**Background**

A household-appliance brand sells through large retail chains, which reopen prices every year. It has no cleaning robot at the bottom of its range. It wants a slim floor robot that vacuums and damp-mops hard floors and short rugs in flats, with hair, dust and pet dirt about, at 5 to 35 °C. Customers start it and leave it alone.

**Goals**

- Hold 400 ml of dust and 200 ml of water, both emptied or filled without tools.
- Clean for 1.4 hours on one charge, at a rated power of 19 W.
- Keep up at least 0.2 m/s until the charge ends.
- Sweep right up to the skirting board.
- Cross door sills of 8 mm.
- Never drive down a stair; notice furniture at a push of no more than 5 N.
- Start and spot cleaning must work by hand on the robot, and also from a phone over home Wi-Fi.

**Constraints**

- Volume: 100,000 a year.
- Body no wider than 330 mm, to pass between chair legs, and no higher than 80 mm, to go under sofas. Soft parts don't count.
- Mass without water: at most 2.2 kg.
- It charges from the brand's stock adapter (19 V, 0.6 A, plug 5.5 × 2.1 mm), overnight, within 8 hours.
- Household safety to IEC 60335-2-2; cells to IEC 62133.
- Works cost, packed parts and assembly together: 45 euros in the first year, then 3 % less each year. A feature that the customer can't see working should not be paid for.
- Processes and suppliers are open.

The designer's answer:

## What the floor asks of the drive

At 1.99 kg plus 0.2 kg of water the robot weighs 21.5 N. The hard case is the 8 mm sill. A 60 mm wheel meets its edge with a lever of √(30² − 22²) = 20.4 mm, so if the two wheels carried everything, each would need 10.7 N × 20.4 mm = 0.22 N·m. On the flat they only overcome rolling and the wet cloth, a few newtons.

The price rules out anything that needs a costly sensor or a further drive. The robot bounces, spirals and drives rows, without a map.

## Packing bin, fan and water under 80 mm

The mouth lies between the wheels and opens straight up into the bin, so there is no long duct to clog. Behind the bin, the floor rises over the tank, and the fan stands on that raised floor. The battery and main board fill the front. The user lifts a lid for the bin and unlatches the tank from below.

A drawer at the rear for dust and water would also fit. It needs a duct from the mouth, and puts the paper filter beside the water each time it is emptied.

| Choice | Taken | Alternative, at the brief's limits | Why it loses |
|---|---|---|---|
| Pick-up | plain mouth, two side brushes | 35 mm roller | its tunnel takes 138 × 45 × 21 mm = 130 ml from the bin; 3 mm more height returns 29 ml; a sixth motor |
| Finding the way | bumper and infrared | scanning turret | about 20 mm on a 77 mm body breaks 80 mm; cost |
| Fan | lying flat | standing upright | a 54 mm impeller in 48 mm of height, or 51 mm in an 80 mm body |
| Wheel gearing | three stages of 4:1 | two of 8:1 | the last gear's pitch circle is 57.6 mm, so its case would drag beside a 60 mm tyre |
| Pack | three 3.0 Ah cells | two | 7.4 V × 3.0 Ah = 22 Wh, 1.2 h |

The flat fan fits: raised floor at 23 mm, duct to 35, scroll to 46, motor to 62, shell underside at 71.2.

## Wheels that reach down

Each wheel's gearbox is also a trailing arm, 48.3 mm long, that swings about its motor's axis. It drops 20°, which is 48.3 × sin 20° = 16.5 mm, so a wheel still finds the floor on a sill. Fixed wheels would hang there. A tension spring of about 10 N on a 26 mm lever gives 10 × 26 / 48.3 = 5.4 N at the tyre. Standing, the arm rests on a rib of its housing right above the axle. A microswitch opens near full drop and stops the drives.

- **Torque:** 2.6 mN·m × 64 × 0.73 = 0.12 N·m rated. The bridge limits current to 0.55 A, half of stall: 9 × 64 × 0.73 = 0.42 N·m, against 0.22 needed.
- **Teeth:** 0.4 N·m on a 14.4 mm pitch radius is 28 N. On 5.5 mm of face at module 0.6 this gives 28 / (5.5 × 0.6 × 0.25) = 34 MPa at the root of the last pinion, briefly, in acetal, which yields at some 65 MPa.
- **Bearings:** tyre and gear load the outer 6 × 6 mm bush with up to some 43 N, 43 / (6 × 6) = 1.2 MPa, at under 100 rpm. Sintered bronze, good for some 10 MPa, is enough; ball bearings would buy nothing.

Acetal and nylon alternate through the train. Centre distances are 0.1 mm over nominal, because nylon swells with water.

## Sweeping, sucking, mopping

The side brushes share the pinion and both cluster gears with the wheels. At 48:1 they turn at 146 rpm with 0.8 × 48 × 0.73 = 28 mN·m. The bristles reach 74 mm from spindles set 80 mm off the middle, so they sweep 4 mm past the body's side.

The fan runs at 15,000 rpm; its 54 mm impeller has a rim speed of 42 m/s. Air passes mouth, bin, mesh, pleated filter, duct and scroll. A foam frame behind the filter stops air from going round it. Ribs under the bin's cover keep the filters down.

A tank fixed to the body would take load off the wheels as cloths vary in thickness. So the tank floats 1.5 mm up and down on two tongues and a latch. Its weight and two light springs press the cloth down, with about 2 N empty and 4 N full.

## Sills, stairs and furniture

Two skids, 4 mm above the floor, lift the nose on to a sill, so the caster meets a step of 4 mm. Ribs lead the mouth and the tank over it.

Three infrared sensors look down, one ahead of the caster and one ahead of each wheel. Their holes have no panes: dirt can only weaken the echo, and then the robot stops. Three more look out through the bumper's slots, for furniture. The bumper moves 4 mm against a steel leaf. Two paddles carry its motion to optical gates on the main board, which saves two switches with leads.

## How 100,000 a year shapes the pieces

| Pieces | Material | Process | What it asks |
|---|---|---|---|
| Chassis, top shell, bumper, tank, wheel housings, fan casing | ABS | injection moulding | draft, mostly 2 to 2.5 mm walls, slides for side openings |
| Lid, bin, bin cover, windows | PC | injection moulding | shut-offs leaning 3.5° in place of some slides |
| Gears | acetal, PA6 | injection moulding | gates of clusters and wheel gears sunk on their webs |
| Impeller, brush cases, caster fork, paddles | acetal | injection moulding | gates off running faces |
| Axles | 11SMnPb30 | turning, milled flats | both journals in one chucking |
| Caster stem | C10C | cold heading | one blow, rolled groove |
| Bumper leaf | 301 spring steel | stamping | strip of its own width |
| Tyres, tank plug | natural rubber, silicone | rubber moulding | shut mould |
| Gaskets, bin flap, mop cloth | foam, silicone, fabric | die cutting | flat outlines |

Bought: motors, battery pack, filter, screws, pins, bushes, magnets, switches, sensors and plugs.

## Power and leads

The pack gives 11.1 V × 3.0 Ah = 33.3 Wh. A charger board behind the jack feeds it 0.5 A, and only while the pack's thermistor reads 0 to 50 °C. A master switch cuts every drive.

All leads but the master switch's two end in sockets on the main board. Keys and wheel-drop switches use a smaller plug series, so they can't be swapped with motor plugs that have as many ways. The leads to the rear run in clips beside the bin well, and those of the wheel motors have slack at the arms.

## Building and opening it

1. Build and run the gearboxes on the bench.
2. Fit drop sensors, caster, mouth and fan to the chassis.
3. Lower in brush drives and wheel modules; add springs, housings and switches.
4. Fit main board, paddles, charger board and leaf; set in the bin.
5. Hold the finished top 80 mm above the chassis and plug in its four leads, which have service loops. Close it with six screws from below.
6. Add bumper strip, battery, brushes and tank.

Battery, brushes, cloth and filters come out without opening the shell.

## Check against the brief

- **Dust, 400 ml: met.** The box holds about 138 × 71 × 50 mm = 490 ml, and 460 after the inlet chimney and finger pockets. The filters leave some 410 ml for dirt. A body 6 mm lower would cost 138 × 71 × 6 mm = 59 ml of that and leave only some 350.
- **Water, 200 ml: missed.** 147 cm² × 13.8 mm = 203 ml; baffles and filler leave about 199. Filled level, the tank also traps air, as the filler's mouth hangs 2.2 mm below its ceiling: 147 cm² × 2.2 mm = 32 ml, so only about 167 go in. The tank must be 3 mm deeper, which adds 44 ml; the floor and fan above it then move up, for which the shell leaves 9 mm over the motor. But the tank is tilted to hook in its tongues, and a deeper one would foul the step as it tilts, so its way in has to be worked out again.
- **Without tools: met.** The bin lifts out and its cover is clipped on; the tank comes off by one button and fills through a plug.
- **Size: met.** 300 mm wide, of 330 allowed, and 77 mm high, of 80.
- **Mass, 2.2 kg: to be weighed.** The estimate of 1.99 kg leaves 0.21 kg, from which the deeper tank still takes its share.
- **1.4 h at 19 W: to be tested.** 33.3 / 19 = 1.75 h with a new pack, and still 33.3 × 0.8 / 19 = 1.4 h once a fifth of its capacity is lost. Cells of 2.6 Ah cost less, but with 28.9 Wh they would fall short after losing 8 %. The fan takes 14 W of the 19; the rest is to be measured.
- **0.2 m/s: to be tested.** 6000 / 64 = 94 rpm gives 0.29 m/s at 12 V. At 9 V about 4,250 rpm remain, 0.21 m/s, before the losses in bridge and leads. These must be added up: beyond some 0.3 V, the run has to end at a higher pack voltage.
- **Skirting: to be tested.** The bristles reach 4 mm past the side, so the robot must follow the wall within 4 mm, and the software for that is not written yet.
- **Sill, 8 mm: missed.** Torque suffices, but a slow climb needs a friction coefficient of √(30² − 22²) / 22 = 0.93, so a dusty tyre may need a run-up. On a slant, a brush hub, 3 mm above the floor, can meet the sill before the skids do. Head-on, a bristle arm that points ahead still hangs some 1 mm too low when the skids are up. The hub's underside must slope up to its rim, so that it climbs as a skid does, and the arms that hold its bristles, which hang as low, must be soft enough to fold. The tyre's treads are 1.5 mm deep, to catch the sill's edge; all this has to be tried with dusty tyres. If they slip, they need deeper treads or softer rubber.
- **Stairs: to be tested.** No sensor looks behind, so the robot may only back over floor that it has just crossed.
- **5 N push: to be tested.** Estimates are 2 to 3 N head-on and 4.5 N on a slanting blow.
- **Charging in 8 h: to be tested.** 3.0 / 0.5 = 6 h, plus the taper; a timer ends it at 8 h. The stock plug fits, and 12.6 V × 0.5 A = 6.3 W is within the adapter's 11.4 W.
- **Hand and phone control: to be tested.** Two touch keys and a Wi-Fi module provide for it; the software is still to be written.
- **5 to 35 °C and both standards: to be tested.**
- **45 euros, then 3 % less each year: not costed.** No turret, no roller, brushed wheel and brush motors, shared gears and plain bushes serve it. The costing must also show whether parts that the customer can't see working, such as the wheel encoders, are worth their price.
- **100,000 a year: to be worked out.** The processes suit it; cavities and assembly time are not planned yet.

Weaknesses still open: without a map, patches get missed, and the brand must be asked whether it can sell that. The bin cover seals by a tongue, without a gasket, and the fan blows at its grille without a duct, so some air leaks. The caster needs silicone grease, or a smooth floor won't swivel it; how long the grease lasts in dust must be tried. Suction is not yet measured, nor the pick-up of hair and from short rugs; if it is weak, gasket and duct must be added.

The model that follows has neither the deeper tank nor the sloping brush hubs with soft arms yet. Tank, chassis, bin, top shell, fan duct, switch panel and brush hubs must be redrawn before any mould is ordered.

design.py (build123d, millimetres) builds the pieces and their assembly, and ends with product, the parts list, where each made piece names the folder of its shop programs. Its other words: bodies: what moves as one, the first standing still; joins: how the copies of a body hold; joints: a tree, each at 0 in the pose drawn; after: joints that move first; holds_by: the pair that keeps a setting, or hand, or load; lifted: off the floor for this move; stops: copies that meet at the end of a range; couples: gears, screws, belts and cables; followers: pushed along until they touch; rolls: how it runs on the floor; springs: their two ends; cables: drawn only; order: each copy with the way it comes from, and how far; show: about six seconds of the product at work; comes_out: pulls right out; along: threaded on before the wire is fixed; bends: pressed aside as the other moves; limbs: a latch, tab or flap that bends as part of its piece; yearly: how many are made in a year; spec: the ratings, loads, sizes and flows of such a product; drives: what moves each axis; tools: tool points with their payload. Part 1 of 4:

FILE: design.py
"""Slim round robot vacuum: two sprung drive wheels, a caster, two side brushes, a suction mouth, a 400 ml bin and a 200 ml mop tank.

It drives toward -y; its own left is +x. Angles round the body count from the front toward its left.
"""

import math

from build123d import *


# ---- Moulding and screws
WALL, THIN, DRAFT, STEEP = 2.5, 1.6, 0.5, 1
SHUT_OFF = 3.5  # lean of the edges along which one mould half shuts on the other
GATE_ROOM = 0.7  # left free before the vestige of a gate
BLEND, THIN_BLEND, RIB_BLEND = 1.2, 1, 0.7  # radii of inside corners: of full walls, of walls to 2 thick, and of ribs
SMALL_PILOT, SMALL_CLEAR, SMALL_BOSS = 1.75, 2.4, 4.8  # for 2.2 thread-forming screws
PILOT, CLEAR, BOSS = 2.3, 3.2, 6.2  # for 2.9 thread-forming screws
PC_PILOT = 1.9  # for 2.2 screws in polycarbonate
PIN_GRIP, PIN_PLAY = 0.09, 0.2  # of a 3 mm dowel pin: pressed into acetal, and as a bearing
PCB = 1.6

# ---- Outside
R = 150
BOTTOM, SEAM, SKIRT, CREST, DECK = 10, 20, 20.2, 77, 76.5
CREST_R, VALLEY_R, VALLEY_Z, DECK_R = 149.5, 140.5, 73.7, 131.2
SKIRT_IN = 147.7
SHELL_END, BUMPER_END = 1, -5  # y of the two faces of the gap behind the bumper
TRENCH_R, TRENCH_BLEND, BUMPER_LIP_R = 134, 0.6, 139.3
LEDGE_R, LEDGE_Z = 142.5, 58  # the ledge that the bumper rides on
LID_R, LID_FRONT, LID_CORNER, LID_GAP = 129.7, -77.5, 33, 1.1
TAB_W, TAB_R, NOTCH_W, NOTCH_Z = 19, 134, 21, 71.2
RECESS_Z = 73.7  # seat of the bezel
CEILING = RECESS_Z - WALL
RIB_PITCH, RIB_GROOVE, RIB_DEPTH, RIB_FLANK, RIB_COUNT = 5.1, 2.2, 0.7, 30, 41
KEY_Y, BEZEL_L, BEZEL_W, FACE_L, FACE_W = -77, 70, 31, 60, 19
SLOT_Z, SLOT_H, FRONT_SLOT, SIDE_SLOT, SIDE_SLOT_AT = 42, 12, 71, 44, 70.5

# ---- Lid hinge and catch
LID_OPEN, LID_T, LID_RELIEF = 100, 3, 2
LID_Z = DECK - LID_T
LID_FLOOR = LID_Z - 0.3
HINGE_X, HINGE_Y, HINGE_Z, HINGE_PIN, HINGE_HUB = 69.5, -93.5, 70, 3, 7.2
NECK_W, NECK_IN, NECK_OUT, CHEEK, SPOKE_HEEL, GUSSET = 22, 17, 25, 3.3, (18, -9), 43
CAP_Z, CAP_T, CAP_SCREW_Y, CAP_RIB_X = 64.4, 3, 7, 6.5
MAGNET_AT, MAGNET_D, MAGNET_H, MAGNET_CUP = (0, 118), 6, 2, 8.8
KEY_BOARD_Z, KEY_X, KEY_SCREW_X, TOUCH_D, TOUCH_HOLE, KEY_PADS = 67.4, 13.5, 32.6, 9, 0.8, 9
FACE_Z = DECK - 0.3 - THIN

# ---- Chassis
FLOOR = 12.3
FLOOR_TOP = FLOOR + WALL
FRONT_WALL_IN, FRONT_WALL_OUT = 137.2, 139.5
STEP_Y, RAISED = 55.8, 20.5  # behind the step the floor is raised over the tank
RAISED_TOP = RAISED + WALL
TOWER_Z, TOWER_BORE, RIB_H = 56, 6.6, 9
WELL_X, WELL_FRONT, WELL_TOP, COLLAR_X, COLLAR_SLOT_X = 73, -22.5, 52, 74.8, 79.2
BAY_X, BAY_FRONT, BAY_REAR, BAY_ROOF, BAY_SCREWS = 43, -81.2, -24.9, 35.4, [(50.5, -75), (-50.5, -31)]
PACK_L, PACK_H, PAD_T = 70, 19, 3
PACK_END = BAY_X - 0.5 - PACK_L  # beyond it the bay holds the pack's lead
SKID_X, SKID_FRONT, SKID_REAR, SKID_Z = 16, -135, -113, 4
GUARDS_X, GUARD_FRONT, GUARD_REAR, GUARD_Z = (-70, -30, 30, 70), 27, 43.5, 5.5
SWITCH_AT, SWITCH_R, SWITCH_W, SWITCH_TOP, PANEL_W = -133, 142, 40, 49, 37.8
ROCKER_U, ROCKER_Z, JACK_U, JACK_AXIS, POWER_BOARD_Z = 9, 36, -11, 6.5, 28
POWER_BOARD = (-31, -1, -137.8, -102)
POWER_SCREWS = [(-27, -133.8), (-5, -106)]
POWER_PADS, ROCKER_PADS = (-17, -104.5), [(-3.6, -114.5), (-3.6, -118.5)]
VENT_X, VENT_PITCH, VENT_COUNT, VENT_Z, VENT_H = 28, 4.2, 8, 42, 18

# ---- Bumper mechanism
TRAVEL, SWAY = 4, 1.5  # rearward, and to either side
GUIDE, GUIDE_D, GUIDE_NOSE, GUIDE_FLARE = (131, -18), 4, 3, 30
STRIP_SCREW_R, STRIP_SCREWS_AT, STRIP_BOSS_TOP = 145.6, (-85, -28, 28, 85), 22.5
RIDERS_AT = (-80, -54, -18, 18, 54, 80)
LEAF_Y, LEAF_Z, LEAF_T, LEAF_W, LEAF_FLAT, LEAF_BEND_R, LEAF_ANGLE, LEAF_TIP_ANGLE, LEAF_TIP, LEAF_PEG = -141, 27, 0.3, 7, 8, 1.5, 2, 32, 4, 4.5
WINDOW_BACK, WINDOW_FACE = 144.2, 145.5
PADDLE_R, PADDLE_AT, PADDLE_TIP_AT, PADDLE_Z, PADDLE_PIN = 135, 24, 38, 55.5, 3
PADDLE_SEAT, PADDLE_SPRING_AT, PADDLE_SPRING_D, PADDLE_SPRING_L = 53, 10.5, 4.2, 21
GATE, BUZZER = (20, -107), (-36, -70)

# ---- Sensor and main boards
SENSOR_L, SENSOR_W, SENSOR_SCREW_X, SENSOR_PADS = 26, 9.6, 10, 3.3
REFLEX_L, REFLEX_W, REFLEX_H, REFLEX_EYE_X = 6.4, 4.9, 6.5, 1.4
DROP_R, DROPS_AT = 131, (0, 66, -66)
DROP_Z = FLOOR + 0.7 + REFLEX_H  # a drop sensor looks through an open hole, so that dirt can only weaken its echo
EYE_R = WINDOW_BACK - 0.1 - REFLEX_H  # an obstacle sensor's face lies at its window
MAIN_Z, MAIN_X, MAIN_FRONT, MAIN_REAR, TONGUE_X, TONGUE_Y = 46, 57, -88, -27.2, 27, -116
MAIN_SCREWS = [(x, y) for x in (-30, 30) for y in (-44, -78)]
MAIN_TOP = MAIN_Z + PCB
SOCKETS = {  # reference: series, ways, x, y, angle
    "J1": ("XH", 3, -31, -32, 180),  # battery
    "J2": ("XH", 5, -48, -32, 0),  # power board
    "J3": ("PH", 4, 46, -32, 0),  # fan
    "J4": ("PH", 6, 53, -47, 90),  # left wheel
    "J5": ("PH", 6, -53, -47, 90),  # right wheel
    "J6": ("PH", 2, 53, -82, 90),  # left brush
    "J7": ("PH", 2, -53, -82, 90),  # right brush
    "J8": ("PH", 3, -6, -112, 0),  # front drop sensor
    "J9": ("PH", 3, 53, -61, 90),  # left drop sensor
    "J10": ("PH", 3, -53, -61, 90),  # right drop sensor
    "J11": ("PH", 3, 6, -112, 0),  # front obstacle sensor
    "J12": ("PH", 3, 53, -72, 90),  # left obstacle sensor
    "J13": ("PH", 3, -53, -72, 90),  # right obstacle sensor
    "J14": ("ZH", 6, 28, -32, 0),  # key board; a smaller series, so that no wheel module's plug fits
    "J15": ("ZH", 2, 46, -41.5, 0),  # left wheel-drop switch; a smaller series, so that no brush motor's plug fits
    "J16": ("ZH", 2, -46, -41.5, 0),  # right wheel-drop switch
}
UNDERSIDE = ["J1"]  # it looks down into the battery bay
SERIES = {"ZH": (1.5, 3, 3.5, 4.5, 5.6), "PH": (2, 3.9, 4.5, 6, 8), "XH": (2.5, 4.9, 5.75, 7, 9.8)}  # JST: pitch, length over the pins, width, height, height with the plug

# ---- Gearboxes (z from the motor's face through the gears, x from the motor to the output)
PINION, WHEEL, BRUSH_TEETH, FINE, COARSE, SHIFT, BACKLASH = 12, 48, 36, 0.5, 0.6, 0.3, 0.1
SWELL = 0.1  # on every centre distance, for nylon that takes up water: 0.17 of backlash in all when dry
STAGE = FINE * (PINION + WHEEL) / 2 + SWELL
ARM = 2 * STAGE + COARSE * (PINION + WHEEL) / 2 + SWELL
BRUSH_SPAN = 2 * STAGE + COARSE * (PINION + BRUSH_TEETH) / 2 + SWELL
WHEEL_RATIO, BRUSH_RATIO = (WHEEL / PINION) ** 3, (WHEEL / PINION) ** 2 * BRUSH_TEETH / PINION
PLATE, CASE_FLOOR, CASE_END = 2, 16.3, 18.3
LAYERS = [(2.6, 5.6), (6, 9.5), (10.1, 15.6)]
CLUSTER_WEB, WEB_RECESS = 2, 1.6  # the gates lie on the webs, below all faces that run
GEAR_PIN, GEAR_PIN_L, MOTOR_SHAFT, MOTOR_D, MOTOR_SCREW, MOTOR_BOSS = 2, 18, 2, 24.4, 8.5, 6
KNURL_GRIP = 0.08  # of a pinion or the impeller on a motor's knurled shaft
CASE_R, OUTPUT_R, CASE_WALL = 15, 17.8, 1.8

# ---- Wheel modules
WHEEL_D, TYRE_W, HUB_D, TREADS, HUB_KEYS = 60, 16, 53, 32, 12
BEAD_W, BEAD_H, TYRE_STRETCH = 4, 1, 1.2
AXLE_Z, ARM_X, WHEEL_FROM, DROP = WHEEL_D / 2, 86, 19.5, 20
AXLE_D, JOURNAL_D, AXLE_FLAT, AXLE_FROM, AXLE_SHOULDER, HUB_SEAT, AXLE_TO, AXLE_THREAD = 6, 4, 2.25, 1.4, 5.4, 23.2, 32.3, 3
INNER_BUSH_Z, OUTER_BUSH_Z = 1.2, 16
COLLAR_D, STUB_D, HORN, HORN_R = 28.4, 8, 26, 4
CASE_SCREWS = [(22.5, -17), (22.5, 17), (-8, 17.6), (61.5, 13.5)]
WELL_IN, ARM_OUT, WHEEL_OUT, ARM_FRONT, WHEEL_FRONT, WHEEL_REAR, HOOD_ROOF = 83.5, 106.5, 123.5, -66, -35.5, 33, 62
HOOD_SCREWS = [(94, -72.4), (91, 39.6), (117, 39.6)]
SPRING_X, SPRING_D, ANCHOR_Y, PEG_D, PEG_SOCKET_Z = 95.5, 6.5, 26, 4, 60
HORN_STOP = HORN * math.sin(math.radians(DROP)) + HORN_R - ARM  # y of the horn's back with the wheel fully dropped
TRIP_L, TRIP_T, TRIP_H, TRIP_TAB, TRIP_PITCH = 12.8, 5.8, 6.5, 3.5, 5.08  # ultra-subminiature microswitch
TRIP_X, TRIP_Y, TRIP_Z, TRIP_HINGE, TRIP_LEVER, TRIP_LEVER_W, TRIP_ANGLE = 86.5, HORN_STOP + 1.1, 58, (5.2, 0.5), 11.5, 2.8, 14
WHEEL_MOTOR_L, BRUSH_MOTOR_L, MOTOR_TAB, MOTOR_TAB_HOLE, ENCODER_PADS = 30.8, 12.3, 8, 2.2, -16.5

# ---- Side brushes and caster
BRUSH_AT, BRUSH_TURN, BRUSH_REACH = (80, -88), 28, 74
BRUSH_TOP = FLOOR_TOP + CASE_END  # the motor's face
BRUSH_EARS = [(BRUSH_SPAN + 17.8, 0), (-13.3, 12.2), (-13.3, -12.2)]
SPINDLE_D, SQUARE, BRUSH_HUB_R, BRUSH_HUB_Z, BRUSH_HUB_TOP = 7, 4.4, 11, 3, 10
TUFT_Z, TUFT_FALL, TUFT_D, TUFT_ROOT, BRUSH_ARM = 7.8, 15, 2.6, 1.2, 10.5  # root and arm count along the tuft from the hub's rim
CASTER_Y, CASTER_R, CASTER_ROOF, CASTER_TOP, TRAIL, ROLLER_D, ROLLER_W, ROLLER_PIN = -106, 16.5, 25.2, 34, 5, 18, 14, 3
STEM_D, STEM_Z, FORK_Z = 4, 18.8, 20

# ---- Air path and tank
INLET_Y, INLET_L, INLET_W, MOUTH_L, MOUTH_W, MOUTH_Z, MOUTH_SCREW_X = -8, 66, 10, 82, 16, 5, 47
BIN_X, BIN_FRONT, BIN_REAR, BIN_Z, BIN_TOP, BIN_DRAFT, CHIMNEY_TOP = 70.5, -20.5, 53.5, 17.2, 69.5, 1, 34
FLAP_PEG, FLAP_PEG_D, FLAP_T, STAKE_D, STAKE_H = (22, -16.2), 2, 0.5, 3.6, 0.7
BIN_MAGNET, BIN_MAGNET_GAP = (24, 10), 0.5
BIN_KEY_Y, BIN_REACH, TAB_Z = 40, 78.3, 50  # the key ribs and the cover's finger tabs end at that x and z
FILTER_W, FILTER_H, FILTER_REAR, HEPA_T, MESH_T, FRAME_T, GASKET_T = 80, 40, 49.2, 10, 0.2, 1.9, 3.5
FILTER_SEAL_W, GUIDE_LIP, NUB_Z, NUB = 4.5, 3.4, 35, 0.25
OUTLET_W, OUTLET_Z, OUTLET_H, DUCT_X, FLANGE_X, DUCT_TOP = 58, 30.2, 9.4, 32, 37, 35
FAN_Y, FAN_WALL, IMPELLER_D, BLADES, FAN_EYE, SCROLL_H = 98, 2, 54, 9, 24, 9
SCROLL_AT, SCROLL_R, SPOUT_X, SPOUT_Y = (4, -1.5), 33.5, 18, 41
FAN_SCREWS, DUCT_SCREWS = [(-34.2, -15), (34.2, -29), (-13.2, 31.6)], [(-36.5, -2), (36.5, -16)]
FAN_MOTOR_D, FAN_MOTOR_L, FAN_VENT = 28, 12, 5
FAN_LID_Z = DUCT_TOP + FAN_WALL + SCROLL_H
FAN_MOTOR_Z = FAN_LID_Z + 2 * FAN_WALL
IMPELLER_GAP, IMPELLER_T = 1.3, 1.4  # the back plate dishes toward the lid at speed
IMPELLER_Z, IMPELLER_HUB_Z = FAN_LID_Z - IMPELLER_GAP, FAN_LID_Z + 1
CLOTH_T, TAPE_L, TAPE_W, TAPE_T = 1.5, 115, 10, 0.7
FLOAT = 1.5  # the tank rides on its cloth, and is free to go so far up and down
TANK_R, TANK_FRONT, TANK_REAR, TANK_X, TANK_WALL = 144.5, 59.5, 137, 125, 1.5
TANK_Z, TANK_TOP = CLOTH_T + TAPE_T, RAISED - FLOAT - TANK_WALL
PROW_X, PROW_L, PROW_ANGLE, KNEE_R = 120, 13, 30, 3
TANK_TONGUE_X, TANK_TONGUE_W, TANK_TONGUE_Y = 104, 14, 55
TANK_STOP_AT, TANK_STOP_W, TANK_STOP_LEAD = 145, 1.4, 45
LATCH_Y, LATCH_T, LATCH_ROOT, LATCH_H, LATCH_POST, LATCH_BARB = 139.6, 2, -20, 13, (11.4, 18), 1.6
BUTTON_W, BUTTON_H, BUTTON_Y = 18, 6, 148.5
MOP_SPRINGS, MOP_SPRING_D, MOP_WIRE, CUP_Z = [(41.5, 114), (-41.5, 114)], 6, 0.4, 30
FILLER, FILLER_D, TETHER, TETHER_PEG, PULL_W, PULL_H = (72, 92), 12, -22, 3, 10, 9
WICKS, WICK_D = [(x, 72) for x in (-80, -40, 0, 40, 80)], 3
REAR_TAPE, REAR_TAPE_TURN = (55, 105), -25.5


def around(radius, angle):
    return radius * math.sin(math.radians(angle)), -radius * math.cos(math.radians(angle))


def skirt_in(z):
    """Inside radius of the bumper and of the shell's rear wall."""
    return SKIRT_IN - (R - CREST_R) * (z - SKIRT) / (CREST - SKIRT)


def lean(height):
    """How far a shut-off leans over this height."""
    return height * math.tan(math.radians(SHUT_OFF))


def both(*places):
    return [(side * x, y) for side in (1, -1) for x, y in places]


def spot(place, x=0, y=0, z=0):
    return tuple((place * Pos(x, y, z)).position)


def brush_place(side):
    x, y = BRUSH_AT
    return Pos(side * x, y, BRUSH_TOP) * Rot(0, 0, BRUSH_TURN if side > 0 else 180 - BRUSH_TURN) * Rot(180, 0, 0) * Pos(-BRUSH_SPAN, 0, 0)


def arm_place(side):
    return Plane((side * ARM_X, -ARM, AXLE_Z), x_dir=(0, 1, 0), z_dir=(side, 0, 0)).location


TOWERS = both(around(129.5, 53.5), (134, 17), (62, 122))
BRUSH_SCREWS = [spot(brush_place(side), *ear)[:2] for side in (1, -1) for ear in BRUSH_EARS]
PADDLE_PIVOT = around(PADDLE_R, PADDLE_AT)
GATE_TURN = math.degrees(math.atan2(GATE[1] - PADDLE_PIVOT[1], GATE[0] - PADDLE_PIVOT[0])) - 180
SWITCH_FRAME = Rot(0, 0, SWITCH_AT)
SIDE_VIEW = Plane((0, 0, 0), x_dir=(0, 1, 0), z_dir=(1, 0, 0))  # x rearward, y up, z to the left
FRONT_VIEW = Plane((0, 0, 0), x_dir=(1, 0, 0), z_dir=(0, -1, 0))  # x across, y up, z forward
ADD, CUT, KEEP = Mode.ADD, Mode.SUBTRACT, Mode.INTERSECT


# ---- Sketches and features that many pieces use
def rect(x0, x1, y0, y1, corner=0):
    with BuildSketch() as sketch, Locations(((x0 + x1) / 2, (y0 + y1) / 2)):
        RectangleRounded(abs(x1 - x0), abs(y1 - y0), corner) if corner else Rectangle(abs(x1 - x0), abs(y1 - y0))
    return sketch.sketch


def rects(length, width, *places, corner=0):
    with BuildSketch() as sketch, Locations(*places or [(0, 0)]):
        RectangleRounded(length, width, corner) if corner else Rectangle(length, width)
    return sketch.sketch


def discs(diameter, *places):
    with BuildSketch() as sketch, Locations(*places or [(0, 0)]):
        Circle(diameter / 2)
    return sketch.sketch


def pill(length, width, at=(0, 0), angle=0):
    with BuildSketch() as sketch, Locations(at):
        SlotOverall(length, width, rotation=angle)
    return sketch.sketch


def bar(start, end, width):
    run = Vector(end) - Vector(start)
    return pill(run.length + width, width, Vector(start) + run / 2, math.degrees(math.atan2(run.Y, run.X)))


def shape(*corners):
    """A polygon; a third number rounds that corner."""
    points = [c[:2] for c in corners]
    if sum(a[0] * b[1] - a[1] * b[0] for a, b in zip(points, points[1:] + points[:1])) < 0:
        points.reverse()
    with BuildSketch() as sketch:
        Polygon(*points, align=None)
        for x, y, radius in (c for c in corners if len(c) == 3):
            fillet(sketch.vertices().sort_by_distance((x, y, 0))[0], radius)
    return sketch.sketch


def rounded(outline, radius, *near):
    with BuildSketch() as sketch:
        add(outline)
        for x, y in near:
            fillet(sketch.vertices().sort_by_distance((x, y, 0))[0], radius)
    return sketch.sketch


def level_edges(body, height):
    return body.edges().filter_by(lambda edge: all(abs((edge @ t).Z - height) < 0.001 for t in (0, 0.5, 1)))


def rooted(body, start, way, radius):
    """The body with a fillet round its root, as it stands on a face at that height."""
    ground = Solid.extrude(Face.make_rect(8 * R, 8 * R, Plane.XY.offset(start)), -way)
    standing = body.fuse(ground)
    return standing.fillet(radius, level_edges(standing, start).filter_by(lambda edge: edge.length < 7 * R)).cut(ground)


def prism(outline, start, end, draft=DRAFT, mode=ADD, on=Plane.XY, root=0, tip=0):
    """Extrudes an outline from one height to another; it narrows on the way by the draft. Its start blends into what it stands on by the radius root; tip rounds its end, or a pocket's floor."""
    way, bodies = Vector(0, 0, end - start), []
    for face in outline.faces():
        body = Solid.extrude(face.moved(Pos(0, 0, start)), way)
        if draft:
            walls = [f for f in body.faces() if abs(f.normal_at().Z) < 0.5]
            body = body.draft(walls, Plane((0, 0, start), z_dir=way), draft)
        if tip:
            body = body.fillet(tip, level_edges(body, end))
        if root:
            body = rooted(body, start, way, root)
        bodies.append(body.moved(on.location if isinstance(on, Plane) else on))
    add(bodies, mode=mode)


def turned(*corners, mode=ADD, at=((0, 0),)):
    """Revolves a profile of (radius, height) about upright axes."""
    body = Solid.revolve(Plane.XZ * shape(*corners).face(), 360, Axis.Z)
    add([body.moved(Pos(*place) * Rot(0, 0, 45)) for place in at], mode=mode)


def cored(diameter, places, start, end, on=Plane.XY):
    """Holes of core pins that enter at start; they have their size halfway down."""
    prism(discs(diameter + abs(end - start) * math.tan(math.radians(DRAFT)), *places), start, end, mode=CUT, on=on)


def bosses(places, start, end, diameter, pilot, depth, on=Plane.XY):
    """Screw bosses that grow from start to end, each with its pilot hole."""
    prism(discs(diameter + 2 * abs(end - start) * math.tan(math.radians(DRAFT)), *places), start, end, on=on)
    cored(pilot, places, end, end - math.copysign(depth, end - start), on)


def ramps(across, front, foot, rear, low):
    """Ribs under the floor that slope down from their front to their foot."""
    ribs = Sketch() + [rect(x - 1, x + 1, front, rear) for x in across]
    profile = shape((front, FLOOR), (front, FLOOR - 0.6), (foot, low), (rear, low), (rear, FLOOR))
    with BuildPart(mode=Mode.PRIVATE) as sloped:
        prism(ribs, FLOOR, low, STEEP)
        prism(profile, -R, R, 0, KEEP, SIDE_VIEW)
    add(sloped.part)


def gear(teeth, module, shift, phase=0):
    """Involute spur gear, 20 degrees, with a tooth on +x before it is turned by phase."""
    pressure, pitch = math.radians(20), teeth * module / 2
    base, tip, root = pitch * math.cos(pressure), pitch + module * (1 + shift), pitch - module * (1.25 - shift)
    involute = lambda angle: math.tan(angle) - angle
    half = lambda r: (math.pi / 2 + 2 * shift * math.tan(pressure) - BACKLASH / module / 2) / teeth + involute(pressure) - involute(math.acos(base / max(r, base)))
    foot = base if base > root + 0.2 else root
    middle = (foot + tip) / 2
    edges = []
    for k in range(teeth):
        at = lambda r, side, n=k: Vector(r, 0).rotate(Axis.Z, phase + 360 * n / teeth + side * math.degrees(half(r)))
        edges += [Edge.make_three_point_arc(at(foot, side), at(middle, side), at(tip, side)) for side in (-1, 1)]
        edges += [Edge.make_line(at(tip, -1), at(tip, 1)), Edge.make_line(at(root, 1), at(root, -1, k + 1))]
        edges += [Edge.make_line(at(root, side), at(foot, side)) for side in (-1, 1) if foot > root]
    return Face(Wire(edges))


def flatted(diameter, flat):
    return discs(diameter) & rect(-diameter, diameter, -diameter, flat)


# ---- Top shell, lid and control
RIM = [(R, SKIRT), (CREST_R, CREST + 0.3, 0.7), (VALLEY_R, VALLEY_Z, 2)]
RIM_UNDER = [(VALLEY_R + 0.3, CEILING), (skirt_in(RECESS_Z), RECESS_Z + 0.3, 0.6), (SKIRT_IN, SKIRT)]


def lid_outline(grow=0):
    front, radius = LID_FRONT - grow, LID_R + grow
    return rounded(discs(2 * radius) & rect(-R, R, front, R), LID_CORNER + grow, *both((math.sqrt(radius**2 - front**2), front)))


def recess_outline(grow=0):
    return lid_outline(LID_GAP + grow) + pill(BEZEL_L + 2 * (0.8 + grow), BEZEL_W + 2 * (0.8 + grow), (0, KEY_Y))


def vent_slots():
    return rects(2.2, VENT_H, *[(-VENT_X + (k - (VENT_COUNT - 1) / 2) * VENT_PITCH, VENT_Z) for k in range(VENT_COUNT)], corner=0.6)


def switch_notch():
    low, high, half = SEAM - 1, SWITCH_TOP - 1.5, SWITCH_W / 2 - 2
    foot = half + lean(high - low)
    return shape((-foot, low), (foot, low), (half, high, 3), (-half, high, 3))


REAR_VIEW = Rot(0, 0, 180) * FRONT_VIEW.location
SWITCH_VIEW = SWITCH_FRAME * FRONT_VIEW.location


def bin_slots(end, grow=0):
    """The ways for the hooks of the bin's cover and for the bin's key ribs."""
    return paired(Sketch() + [rect(WELL_X - 3, end, y - width / 2 - grow, y + width / 2 + grow) for y, width in ((HOOK_Y, HOOK_W + 4), (BIN_KEY_Y, 7))])


def collar_outline(grow=0):
    wall = min(grow, THIN)
    return rect(-COLLAR_X - grow, COLLAR_X + grow, WELL_FRONT - 0.7 - grow, STEP_Y + 0.7 + grow, 5 + grow) + bin_slots(COLLAR_SLOT_X + wall, wall)


CAP_SCREWS = both((HINGE_X, HINGE_Y - CAP_SCREW_Y), (HINGE_X, HINGE_Y + CAP_SCREW_Y))


def make_top_shell():
    front = rect(-R - 5, R + 5, -R - 5, SHELL_END)
    with BuildPart() as room:
        turned((0, SKIRT), (0, CEILING), (DECK_R + 1.6, CEILING), (DECK_R + 2, RECESS_Z - 0.1, THIN_BLEND), (VALLEY_R - 0.3, CEILING), *RIM_UNDER)
        prism(rect(-R - 5, R + 5, SHELL_END + WALL, R + 5), SKIRT, CREST, mode=KEEP)
        prism(discs(2 * FRONT_WALL_OUT + 1.3), SKIRT, LEDGE_Z)
        prism(discs(2 * (TRENCH_R - WALL) + 0.2), LEDGE_Z, CEILING)
        prism(discs(2 * (TRENCH_R - WALL) - 0.2) & rect(-R, R, -R, LID_FRONT + 8) - recess_outline(WALL), CEILING, DECK - WALL, 0)
    with BuildPart() as grooves:
        flank = math.tan(math.radians(RIB_FLANK))
        groove = shape(*both((RIB_GROOVE / 2 - flank * RIB_DEPTH / 2, DECK - RIB_DEPTH)), *both((RIB_GROOVE / 2 + flank * RIB_DEPTH, DECK + RIB_DEPTH / 2))[::-1])
        prism(Sketch() + [Pos((k - (RIB_COUNT - 1) / 2) * RIB_PITCH, 0) * groove for k in range(RIB_COUNT)], 72, R, 0, on=FRONT_VIEW)
        turned((0, CEILING), (LID_R, CEILING), (LID_R, DECK - RIB_DEPTH - 0.1), (LID_R + 2 * RIB_DEPTH, DECK + 1), (0, DECK + 1), mode=KEEP)
    with BuildPart() as shell:
        turned((0, SKIRT), *RIM, (DECK_R, DECK), (0, DECK))
        # the front half steps in for the bumper
        prism(rounded(front - discs(2 * TRENCH_R), 3, *both((TRENCH_R, SHELL_END))), CREST + 1, LEDGE_Z + WALL, mode=CUT, tip=BLEND)
        edges = shell.edges().filter_by(lambda e: e.length > R and abs(math.hypot(e.center().X, e.center().Y) - TRENCH_R) < 0.2 and e.center().Z > RECESS_Z)
        fillet(edges, TRENCH_BLEND)
        prism(rect(-R - 5, R + 5, -R - 5, SHELL_END - 0.2) - discs(2 * LEDGE_R), LEDGE_Z + WALL + BLEND, LEDGE_Z, 0, CUT)
        prism(rect(-R - 5, R + 5, -R - 5, SHELL_END + 0.35), SKIRT, LEDGE_Z, mode=CUT)
        add(room.part, mode=CUT)
        prism(recess_outline(), DECK + 1, RECESS_Z, 0, CUT)
        prism(lid_outline(LID_GAP) - pill(BEZEL_L + 1.6, BEZEL_W + 1.6, (0, KEY_Y)), RECESS_Z, LID_FLOOR, 0, CUT)
        add(grooves.part, mode=CUT)
        # finger notch behind the lid's tab
        prism(shape((LID_R - 3, CEILING + 1), (LID_R - 2, NOTCH_Z - WALL), (LID_R + 2, NOTCH_Z - WALL), (VALLEY_R + 1, CEILING + 0.5), (VALLEY_R - 1, RECESS_Z), (DECK_R + 1, RECESS_Z + 0.4)), -NOTCH_W / 2 - WALL, NOTCH_W / 2 + WALL, 0, on=SIDE_VIEW)
        prism(shape((LID_R - 0.5, CREST), (LID_R - 0.2, NOTCH_Z), (DECK_R, NOTCH_Z), (VALLEY_R + 0.6, VALLEY_Z + 0.4), (VALLEY_R + 0.6, CREST)), -NOTCH_W / 2, NOTCH_W / 2, 0, CUT, SIDE_VIEW)
        prism(discs(6, *both((112, 20), (60, 100), (95, -60))), LID_FLOOR, LID_Z, 0)  # pads that the lid lies on
        # collar of the bin well
        prism(collar_outline(WALL), CEILING, WELL_TOP + 0.1, root=BLEND)
        prism(collar_outline(), RECESS_Z, WELL_TOP, mode=CUT)
        # cup for the lid's magnet and its mate
        prism(discs(13.5, MAGNET_AT), CEILING, LID_FLOOR - 3.6, 0)
        prism(discs(9.5, MAGNET_AT), LID_FLOOR - 3.6, LID_FLOOR - 5.2, 0)
        prism(discs(MAGNET_CUP + 1.2, MAGNET_AT), LID_FLOOR, LID_Z - MAGNET_H - 0.2, 0, CUT)
        prism(discs(MAGNET_D + 0.1, MAGNET_AT), LID_FLOOR, LID_Z - 2 * MAGNET_H - 0.2, 0, CUT)
        # hinges: openings for the goosenecks, and ribs that bear the pins and brace the wall on which the lid stops
        edge = LID_FRONT - LID_GAP
        prism(paired(rect(HINGE_X - NECK_W / 2 - 0.6, HINGE_X + NECK_W / 2 + 0.6, edge, HINGE_Y + GUSSET + 2)), DECK, CEILING, 0, CUT)
        ribs = Sketch() + [rect(HINGE_X + x - THIN / 2, HINGE_X + x + THIN / 2, -R, edge - 0.3) for x in (-CAP_RIB_X, CAP_RIB_X)]
        ribs += rects(2 * CAP_RIB_X, 1.4, *CAP_SCREWS[:2])
        prism(paired(ribs & discs(2 * TRENCH_R - WALL)), DECK - WALL, CAP_Z + CAP_T + 0.2)
        for side in (1, -1):
            prism(discs(HINGE_PIN + 0.2) + shape((-1.6, 0), (1.6, 0), (1.7, -4), (-1.7, -4)), -NECK_W / 2, NECK_W / 2, 0, CUT, hinge_view(side))
        bosses(CAP_SCREWS, DECK - WALL, CAP_Z + CAP_T, BOSS, PILOT, 7)
        # window and seats of the control
        prism(discs(7.6, *both((KEY_SCREW_X, KEY_Y))), CEILING, KEY_BOARD_Z + PCB, 0)
        prism(discs(SMALL_BOSS, *both((KEY_SCREW_X, KEY_Y))) + pill(50, 15, (0, KEY_Y)), KEY_BOARD_Z, RECESS_Z, 0, CUT)
        bosses(TOWERS[:1] + TOWERS[3:4], CEILING + 2.9, TOWER_Z, BOSS, PILOT, 16.8)
        bosses(TOWERS[1:3] + TOWERS[4:], CEILING + 2.1, TOWER_Z, BOSS, PILOT, 16.8)
        prism(vent_slots(), R + 1, LEDGE_R - 4, 0, CUT, REAR_VIEW)  # exhaust grille
        prism(switch_notch(), R + 1, SWITCH_R, 0, CUT, SWITCH_VIEW)  # opening for the switch and the jack
    return shell.part


def hinge_view(side):
    return Pos(side * HINGE_X, HINGE_Y, HINGE_Z) * SIDE_VIEW.location


def neck_outline():
    """A gooseneck seen along its pin, with the lid shut. Its spoke is drawn as it lies on the stop, and turned back."""
    under, stop, far = LID_Z - HINGE_Z, CEILING - HINGE_Z, NECK_OUT + 5
    spoke = shape((0, HINGE_HUB / 2 - 0.1), (10, stop), (far, stop), (far, SPOKE_HEEL[1] + 3.2), SPOKE_HEEL, (0, 0.1 - HINGE_HUB / 2))
    bow = shape((0, 0), (-6, -far), (far, -far), (far, under + 1), (0, under + 1)) - discs(2 * NECK_IN)
    gusset = shape((NECK_IN + 3, under + 1), (NECK_IN + 3, -3.5), (GUSSET, under), (GUSSET, under + 1))
    return ((bow + Rot(0, 0, -LID_OPEN) * spoke) & discs(2 * NECK_OUT)) + discs(HINGE_HUB) + gusset


def gooseneck():
    """Two cheeks, joined by a web with a rib on its back."""
    slot, low, high = NECK_W / 2 - CHEEK, -NECK_OUT - 1, LID_Z - HINGE_Z
    with BuildPart() as inner:
        prism(rect(-slot, slot, -NECK_OUT, NECK_OUT), high + 2, low)
        prism(discs(2 * NECK_IN), -NECK_W, NECK_W, 0, KEEP, SIDE_VIEW)
    with BuildPart() as outer:
        prism(paired(rect(0.7, slot + 0.2, -NECK_OUT, GUSSET + 1)), low, high)
        prism(discs(2 * (NECK_IN + WALL)) + rect(0, NECK_IN + WALL, 0, NECK_IN), -NECK_W, NECK_W, 0, CUT, SIDE_VIEW)
    with BuildPart() as neck:
        prism(rect(-NECK_W / 2, NECK_W / 2, -NECK_OUT, GUSSET + 1), high + 2, low)
        prism(neck_outline() - discs(HINGE_PIN + PIN_PLAY), -NECK_W, NECK_W, 0, KEEP, SIDE_VIEW)
        add([inner.part, outer.part], mode=CUT)
    return neck.part


def make_lid():
    reach, flare, neck = BEZEL_L / 2 + LID_GAP, 3, gooseneck()
    cut_out = pill(2 * reach, BEZEL_W + 2 * LID_GAP, (0, KEY_Y))
    with BuildPart() as lid:
        outline = rounded(lid_outline() - cut_out, flare, *both((reach, LID_FRONT)))
        prism(outline, LID_Z + LID_RELIEF, DECK, 0)
        prism(outline, LID_Z + LID_RELIEF, LID_Z, 20)  # the lower edge is relieved to swing past the deck
        tab = shape((LID_R - 2, DECK - WALL), (TAB_R, DECK - WALL), (TAB_R, DECK - 1.1, 0.4), (LID_R - 0.2, DECK), (LID_R - 2, DECK))
        prism(tab, -TAB_W / 2, TAB_W / 2, 0, on=SIDE_VIEW)
        add([neck.moved(Pos(side * HINGE_X, HINGE_Y, HINGE_Z)) for side in (1, -1)])
        prism(discs(MAGNET_CUP, MAGNET_AT) - discs(MAGNET_D + 0.1, MAGNET_AT), LID_Z, LID_Z - MAGNET_H, 0)  # seat of the magnet
    return lid.part


def make_hinge_cap():
    pin, screws = HINGE_Z - CAP_Z, [(0, -CAP_SCREW_Y), (0, CAP_SCREW_Y)]
    with BuildPart() as cap:
        prism(rects(2 * CAP_RIB_X + 1, 2 * CAP_SCREW_Y + BOSS + 1, corner=2) - discs(CLEAR, *screws), 0, CAP_T, 0)
        prism(rects(2 * CAP_RIB_X - THIN - 0.8, 6), CAP_T, pin + 3)  # the pin is pressed into this eye, and the lid turns on its ends
        prism(discs(HINGE_PIN - PIN_GRIP, (0, pin)), -NECK_W, NECK_W, 0, CUT, SIDE_VIEW)
    return cap.part


def make_bezel():
    top, lip = DECK + 0.5 - RECESS_Z, FACE_Z + 0.8 - RECESS_Z
    with BuildPart() as bezel:
        prism(pill(BEZEL_L, BEZEL_W), 0, top, 1)
        fillet(bezel.edges().group_by(Axis.Z)[-1], 1.2)
        prism(pill(FACE_L + 0.3, FACE_W + 0.3), 0, top, 0, CUT)
        prism(pill(FACE_L + 3.9, FACE_W + 3.9), top, top - 0.8, 64, CUT)
        prism(rect(-20.2, 20.2, -FACE_W / 2 - 2.2, FACE_W / 2 + 2.2), 0, lip, 0, CUT)  # rebate for the key face
        prism(rect(-3, 3, 0, FACE_W / 2 + 2 + GATE_ROOM), 0, lip, 0, CUT)  # clears the key face's gate
        bosses(both((KEY_SCREW_X, 0)), 0, KEY_BOARD_Z + PCB + 0.1 - RECESS_Z, SMALL_BOSS - 0.4, SMALL_PILOT, 5.6)
    return bezel.part


def make_key_face():
    top, lip = FACE_Z + THIN - RECESS_Z, FACE_Z + 0.8 - RECESS_Z
    with BuildPart() as face:
        prism(pill(FACE_L, FACE_W), 0, top, 0)
        prism(rect(-20, 20, -FACE_W / 2 - 2, FACE_W / 2 + 2), 0, lip, 0)  # wings under the bezel
        prism(pill(FACE_L - 3, FACE_W - 3), 0, top - THIN, 0, CUT)
    return face.part


def make_key_board():
    with BuildPart() as board:
        prism(rects(76, 22, corner=2) - discs(SMALL_CLEAR, *both((KEY_SCREW_X, 0))) - discs(TOUCH_HOLE, *both((KEY_X, 0))), 0, PCB, 0)
    return board.part


def coil(outer, wire, length):
    with BuildPart() as spring:
        prism(discs(outer) - discs(outer - 2 * wire), 0, length, 0)
    return spring.part


# ---- Bumper
def slot_outline(length, grow=0):
    return pill(length + 2 * grow, SLOT_H + 2 * grow, (0, SLOT_Z))


def side_slot():
    """A side slot as seen across the robot, the way its slide leaves."""
    front, rear = (around(R, SIDE_SLOT_AT + sign * math.degrees(math.asin(SIDE_SLOT / 2 / R)))[1] for sign in (-1, 1))
    return pill(rear - front + 0.2, SLOT_H + 0.2, ((front + rear) / 2, SLOT_Z))


SLOTS_AT = (0, SIDE_SLOT_AT, -SIDE_SLOT_AT)
STRIP_SCREWS = [around(STRIP_SCREW_R, angle) for angle in STRIP_SCREWS_AT]
STRIP_TOP = FLOOR - 0.55  # the bumper hangs on its riders, with this play under the chassis
SUNK_HEAD = 3.8  # the strip's screws are sunk, so that they catch on no sill


def make_bumper():
    with BuildPart() as bumper:
        turned(*RIM, (BUMPER_LIP_R, VALLEY_Z + 0.2, 0.4), (BUMPER_LIP_R, CEILING), *RIM_UNDER)
        prism(rect(-R - 5, R + 5, -R - 5, BUMPER_END), CREST + 1, BOTTOM, mode=KEEP)
        for angle in RIDERS_AT:  # ribs that ride on the shell's ledge
            prism(rect(-0.75, 0.75, -SKIRT_IN - 0.3, -BUMPER_LIP_R - 0.3), VALLEY_Z - 0.5, LEDGE_Z + WALL + 0.05, on=Rot(0, 0, angle))
            prism(rect(-0.75, 0.75, -SKIRT_IN - 0.3, -LEDGE_R - 0.4), VALLEY_Z - 0.5, RECESS_Z + 0.6, 0, on=Rot(0, 0, angle))
        for angle in STRIP_SCREWS_AT:  # lugs for the strip's screws
            prism(discs(SMALL_BOSS - 0.4, (0, -STRIP_SCREW_R)) + rect(-2.2, 2.2, -STRIP_SCREW_R, -SKIRT_IN - 0.5), SKIRT, STRIP_BOSS_TOP, 0, on=Rot(0, 0, angle))
            prism(rect(-2.6, 2.6, -SKIRT_IN - 0.3, 2.7 - STRIP_SCREW_R), RECESS_Z + 0.6, CEILING, 0, on=Rot(0, 0, angle))  # flat for the lug's lifter
        bosses(STRIP_SCREWS, SKIRT, STRIP_TOP, SMALL_BOSS - 0.6, SMALL_PILOT, 6)
        prism(slot_outline(FRONT_SLOT, 0.1), R + 1, FRONT_WALL_OUT, 0, CUT, FRONT_VIEW)
        prism(side_slot(), -R, R, 0, CUT, Plane.YZ)  # their ends run across the robot and not radially
    return bumper.part


def make_bumper_strip():
    with BuildPart() as strip:
        turned((FRONT_WALL_OUT + 1.5, BOTTOM), (R - 0.1, BOTTOM, 1), (R, SEAM), (SKIRT_IN + 0.25, SEAM), (SKIRT_IN + 0.15, STRIP_TOP, RIB_BLEND), (FRONT_WALL_OUT + 1.5, STRIP_TOP))
        prism(discs(SMALL_BOSS + 2, *STRIP_SCREWS) & discs(2 * SKIRT_IN + 0.26), STRIP_TOP, SEAM, 0, CUT)  # seats of the bumper's bosses
        prism(rect(-R - 5, R + 5, -R - 5, BUMPER_END - 0.5), BOTTOM, SEAM, mode=KEEP)
        for angle in STRIP_SCREWS_AT[1:3]:  # tongues under the chassis
            prism(rect(-8, 8, -LEDGE_R - 2, -TRENCH_R + 1, 3), BOTTOM, STRIP_TOP, 0, on=Rot(0, 0, angle))
        prism(rects(17, 12, *both((GUIDE[0] + 4, GUIDE[1])), corner=3), BOTTOM, STRIP_TOP, 0)
        prism(discs(GUIDE_D, *both(GUIDE)), STRIP_TOP, FLOOR_TOP + 0.5, 0)  # guide pegs
        prism(discs(THIN, *both(GUIDE)), BOTTOM, FLOOR_TOP - 1, 0, CUT)
        turned((0, BOTTOM), (SUNK_HEAD / 2, BOTTOM), (SUNK_HEAD / 2, BOTTOM + 0.3), (SMALL_CLEAR / 2, BOTTOM + 1), (SMALL_CLEAR / 2, STRIP_TOP), (0, STRIP_TOP), mode=CUT, at=STRIP_SCREWS)
    return strip.part


def window(length):
    """A dark pane that lines a slot of the bumper and carries an obstacle sensor."""
    with BuildPart() as flange:
        turned((WINDOW_BACK, SLOT_Z - 10), (skirt_in(SLOT_Z - 10), SLOT_Z - 10), (skirt_in(SLOT_Z + 10), SLOT_Z + 10), (WINDOW_BACK, SLOT_Z + 10))
        prism(slot_outline(length, 1.6), TRENCH_R, R, mode=KEEP, on=FRONT_VIEW)
    with BuildPart() as liner:
        turned((WINDOW_FACE, SLOT_Z - 10), (R - 0.6, SLOT_Z - 10), (R - 0.8, SLOT_Z + 10), (WINDOW_FACE, SLOT_Z + 10))
        prism(slot_outline(length), VALLEY_R, R, mode=KEEP, on=FRONT_VIEW)
    with BuildPart() as hollow:
        prism(slot_outline(length, -1.1), R, TRENCH_R, 1, on=FRONT_VIEW)
        prism(discs(2 * WINDOW_FACE), SLOT_Z - 10, SLOT_Z + 10, 0, CUT)
        fillet(hollow.faces().sort_by(Axis.Y)[-1].edges(), RIB_BLEND)
    with BuildPart() as pane:
        add([flange.part, liner.part])
        add(hollow.part, mode=CUT)
        bosses(both((SENSOR_SCREW_X, SLOT_Z)), WINDOW_BACK + 0.2, EYE_R, SMALL_BOSS, PC_PILOT, 5.5, FRONT_VIEW)
    return pane.part


def make_front_window():
    return window(FRONT_SLOT)


def make_side_window():
    return window(SIDE_SLOT - 1.8)


def make_sensor_board():  # carries a reflex sensor, for drops and obstacles alike
    with BuildPart() as board:
        prism(rects(SENSOR_L, SENSOR_W, corner=1.5) - discs(SMALL_CLEAR, *both((SENSOR_SCREW_X, 0))), 0, PCB, 0)
    return board.part


def leaf_arm():
    """Length of the leaf's straight arm, so that the bend at its tip lies on the bumper."""
    way = Vector(1, 0).rotate(Axis.Z, -LEAF_ANGLE)
    inward = way.rotate(Axis.Z, 90)
    centre = Vector(LEAF_FLAT, LEAF_Y - LEAF_T - LEAF_BEND_R) + inward * (2 * LEAF_BEND_R + LEAF_T)
    reach = skirt_in(LEAF_Z + LEAF_W / 2) - LEAF_BEND_R - LEAF_T
    return -centre.dot(way) + math.sqrt(centre.dot(way) ** 2 - centre.dot(centre) + reach**2)


def make_bumper_leaf():
    middle = LEAF_BEND_R + LEAF_T / 2
    with BuildPart() as leaf:
        with BuildSketch(Plane.XZ):
            with BuildLine():
                flat = Line((0, LEAF_T / 2), (LEAF_FLAT, LEAF_T / 2))
                root = JernArc(flat @ 1, flat % 1, middle, LEAF_ANGLE)
                arm = Line(root @ 1, root @ 1 + (root % 1) * leaf_arm())
                knee = JernArc(arm @ 1, arm % 1, middle, -LEAF_TIP_ANGLE)
                Line(knee @ 1, knee @ 1 + (knee % 1) * LEAF_TIP)
            trace(line_width=LEAF_T)
            mirror(about=Plane.YZ)
        extrude(amount=LEAF_W / 2, both=True)
        prism(discs(SMALL_CLEAR) + discs(2, (LEAF_PEG, 0)), 0, 1, 0, CUT)
    return leaf.part


PADDLE_TIP = around(skirt_in(PADDLE_Z + 1.5) - 2.5, PADDLE_TIP_AT)
PADDLE_SPRING_R = FRONT_WALL_IN + 0.3 - PADDLE_SPRING_L  # where the spring bears on the paddle

def make_left_paddle():
    low, high = PADDLE_Z - 1.5 - PADDLE_SEAT, PADDLE_Z + 1.5 - PADDLE_SEAT
    home = Pos(-PADDLE_PIVOT[0], -PADDLE_PIVOT[1], 0)
    seat, flag = home * Rot(0, 0, PADDLE_SPRING_AT), home * Pos(*GATE) * Rot(0, 0, GATE_TURN)
    knee = spot(seat, 3.5, -PADDLE_SPRING_R + 1.3)[:2]
    with BuildPart() as paddle:
        prism(discs(6.4), 0, LEDGE_Z - 0.2 - PADDLE_SEAT)
        tip, gate = spot(home, *PADDLE_TIP)[:2], spot(flag)[:2]
        prism(bar((0, 0), tip, 2.6) + discs(5, tip) + bar((0, 0), knee, 2.6), low, high, 0)
        prism(rect(-3.5, 3.5, -PADDLE_SPRING_R, -PADDLE_SPRING_R + 2.6) + bar((0, -PADDLE_SPRING_R + 1.4), spot(seat.inverse(), *gate)[:2], 2.4), low, high, 0, on=seat)
        prism(discs(3, (0, (low + high) / 2)), PADDLE_SPRING_R - 1, PADDLE_SPRING_R + 5, 3, on=seat * FRONT_VIEW.location)  # peg in the spring
        prism(rects(1.2, 3.4), high, MAIN_TOP + 2.6 - PADDLE_SEAT, on=flag)  # flag in the optical gate
        prism(discs(PADDLE_PIN + 0.2), 0, 6, 0, CUT)
    return paddle.part


def make_right_paddle():
    return mirror(make_left_paddle(), Plane.YZ)


PADDLE_WIRE = 0.3


def make_paddle_spring():
    return coil(PADDLE_SPRING_D, PADDLE_WIRE, PADDLE_SPRING_L)


# ---- Chassis
def wheel_well(grow=0):
    x0, x1, x2, y0, y1, y2 = WELL_IN - grow, ARM_OUT + grow, WHEEL_OUT + grow, ARM_FRONT - grow, WHEEL_FRONT - grow, WHEEL_REAR + grow
    return shape((x0, y0, 1 + grow), (x1, y0, 1 + grow), (x1, y1), (x2, y1, 1 + grow), (x2, y2, 1 + grow), (x0, y2, 1 + grow))


def paired(outline):
    return outline + outline.mirror(Plane.YZ)


def arm_bearings(side):
    """The split bores in which a wheel arm swings, half in the chassis and half in the housing."""
    prism(discs(COLLAR_D + 0.4), WELL_IN - WALL - 1 - ARM_X, 0, 0, CUT, arm_place(side))
    prism(discs(STUB_D + 0.3), CASE_END, ARM_OUT + WALL + 1 - ARM_X, 0, CUT, arm_place(side))


def bay_ears(grow=0):
    return rects(15 + 2 * grow, 9.4 + 2 * grow, *[(x - math.copysign(3.3, x), y) for x, y in BAY_SCREWS], corner=2)


def notch(width, bottom, top):
    return shape((-width / 2, bottom, 2), (width / 2, bottom, 2), (width / 2 + 0.5, top), (-width / 2 - 0.5, top))


def tongue_notches():
    """Two notches in the step, on whose sills the tank's tongues hang."""
    with BuildPart() as notches:
        prism(rects(TANK_TONGUE_W + 1.8, WALL + 3.4, *both((TANK_TONGUE_X, STEP_Y + WALL / 2 + 0.6))), RAISED_TOP, TANK_TOP - FLOAT, SHUT_OFF)
    return notches.part


def tank_stops():
    """Two ribs inside the rear rim, which take the cloth's drag at every height of the tank and keep its tongues on their sills. Their feet lead it in."""
    with BuildPart() as stops:
        for side in (1, -1):
            prism(rect(-TANK_STOP_W / 2, TANK_STOP_W / 2, -SKIRT_IN - 0.5, -TANK_R), SEAM - WALL, FLOOR, STEEP, on=Rot(0, 0, side * TANK_STOP_AT))
        prism(discs(2 * SKIRT_IN), FLOOR, SEAM - WALL, TANK_STOP_LEAD, CUT)
    return stops.part


def guide_slot():
    """Its nose centres a peg of the bumper. It widens behind, so that a blow on one side works the paddle of that side first."""
    front, nose, half = -GUIDE_D / 2 - 0.05, GUIDE_NOSE / 2, GUIDE_D / 2 + SWAY
    flank = [(nose, front), (half, front + (half - nose) / math.tan(math.radians(GUIDE_FLARE))), (half, TRAVEL - front)]
    return Pos(*GUIDE) * shape(*[(side * x, y, 1) for side in (1, -1) for x, y in flank[::side]])
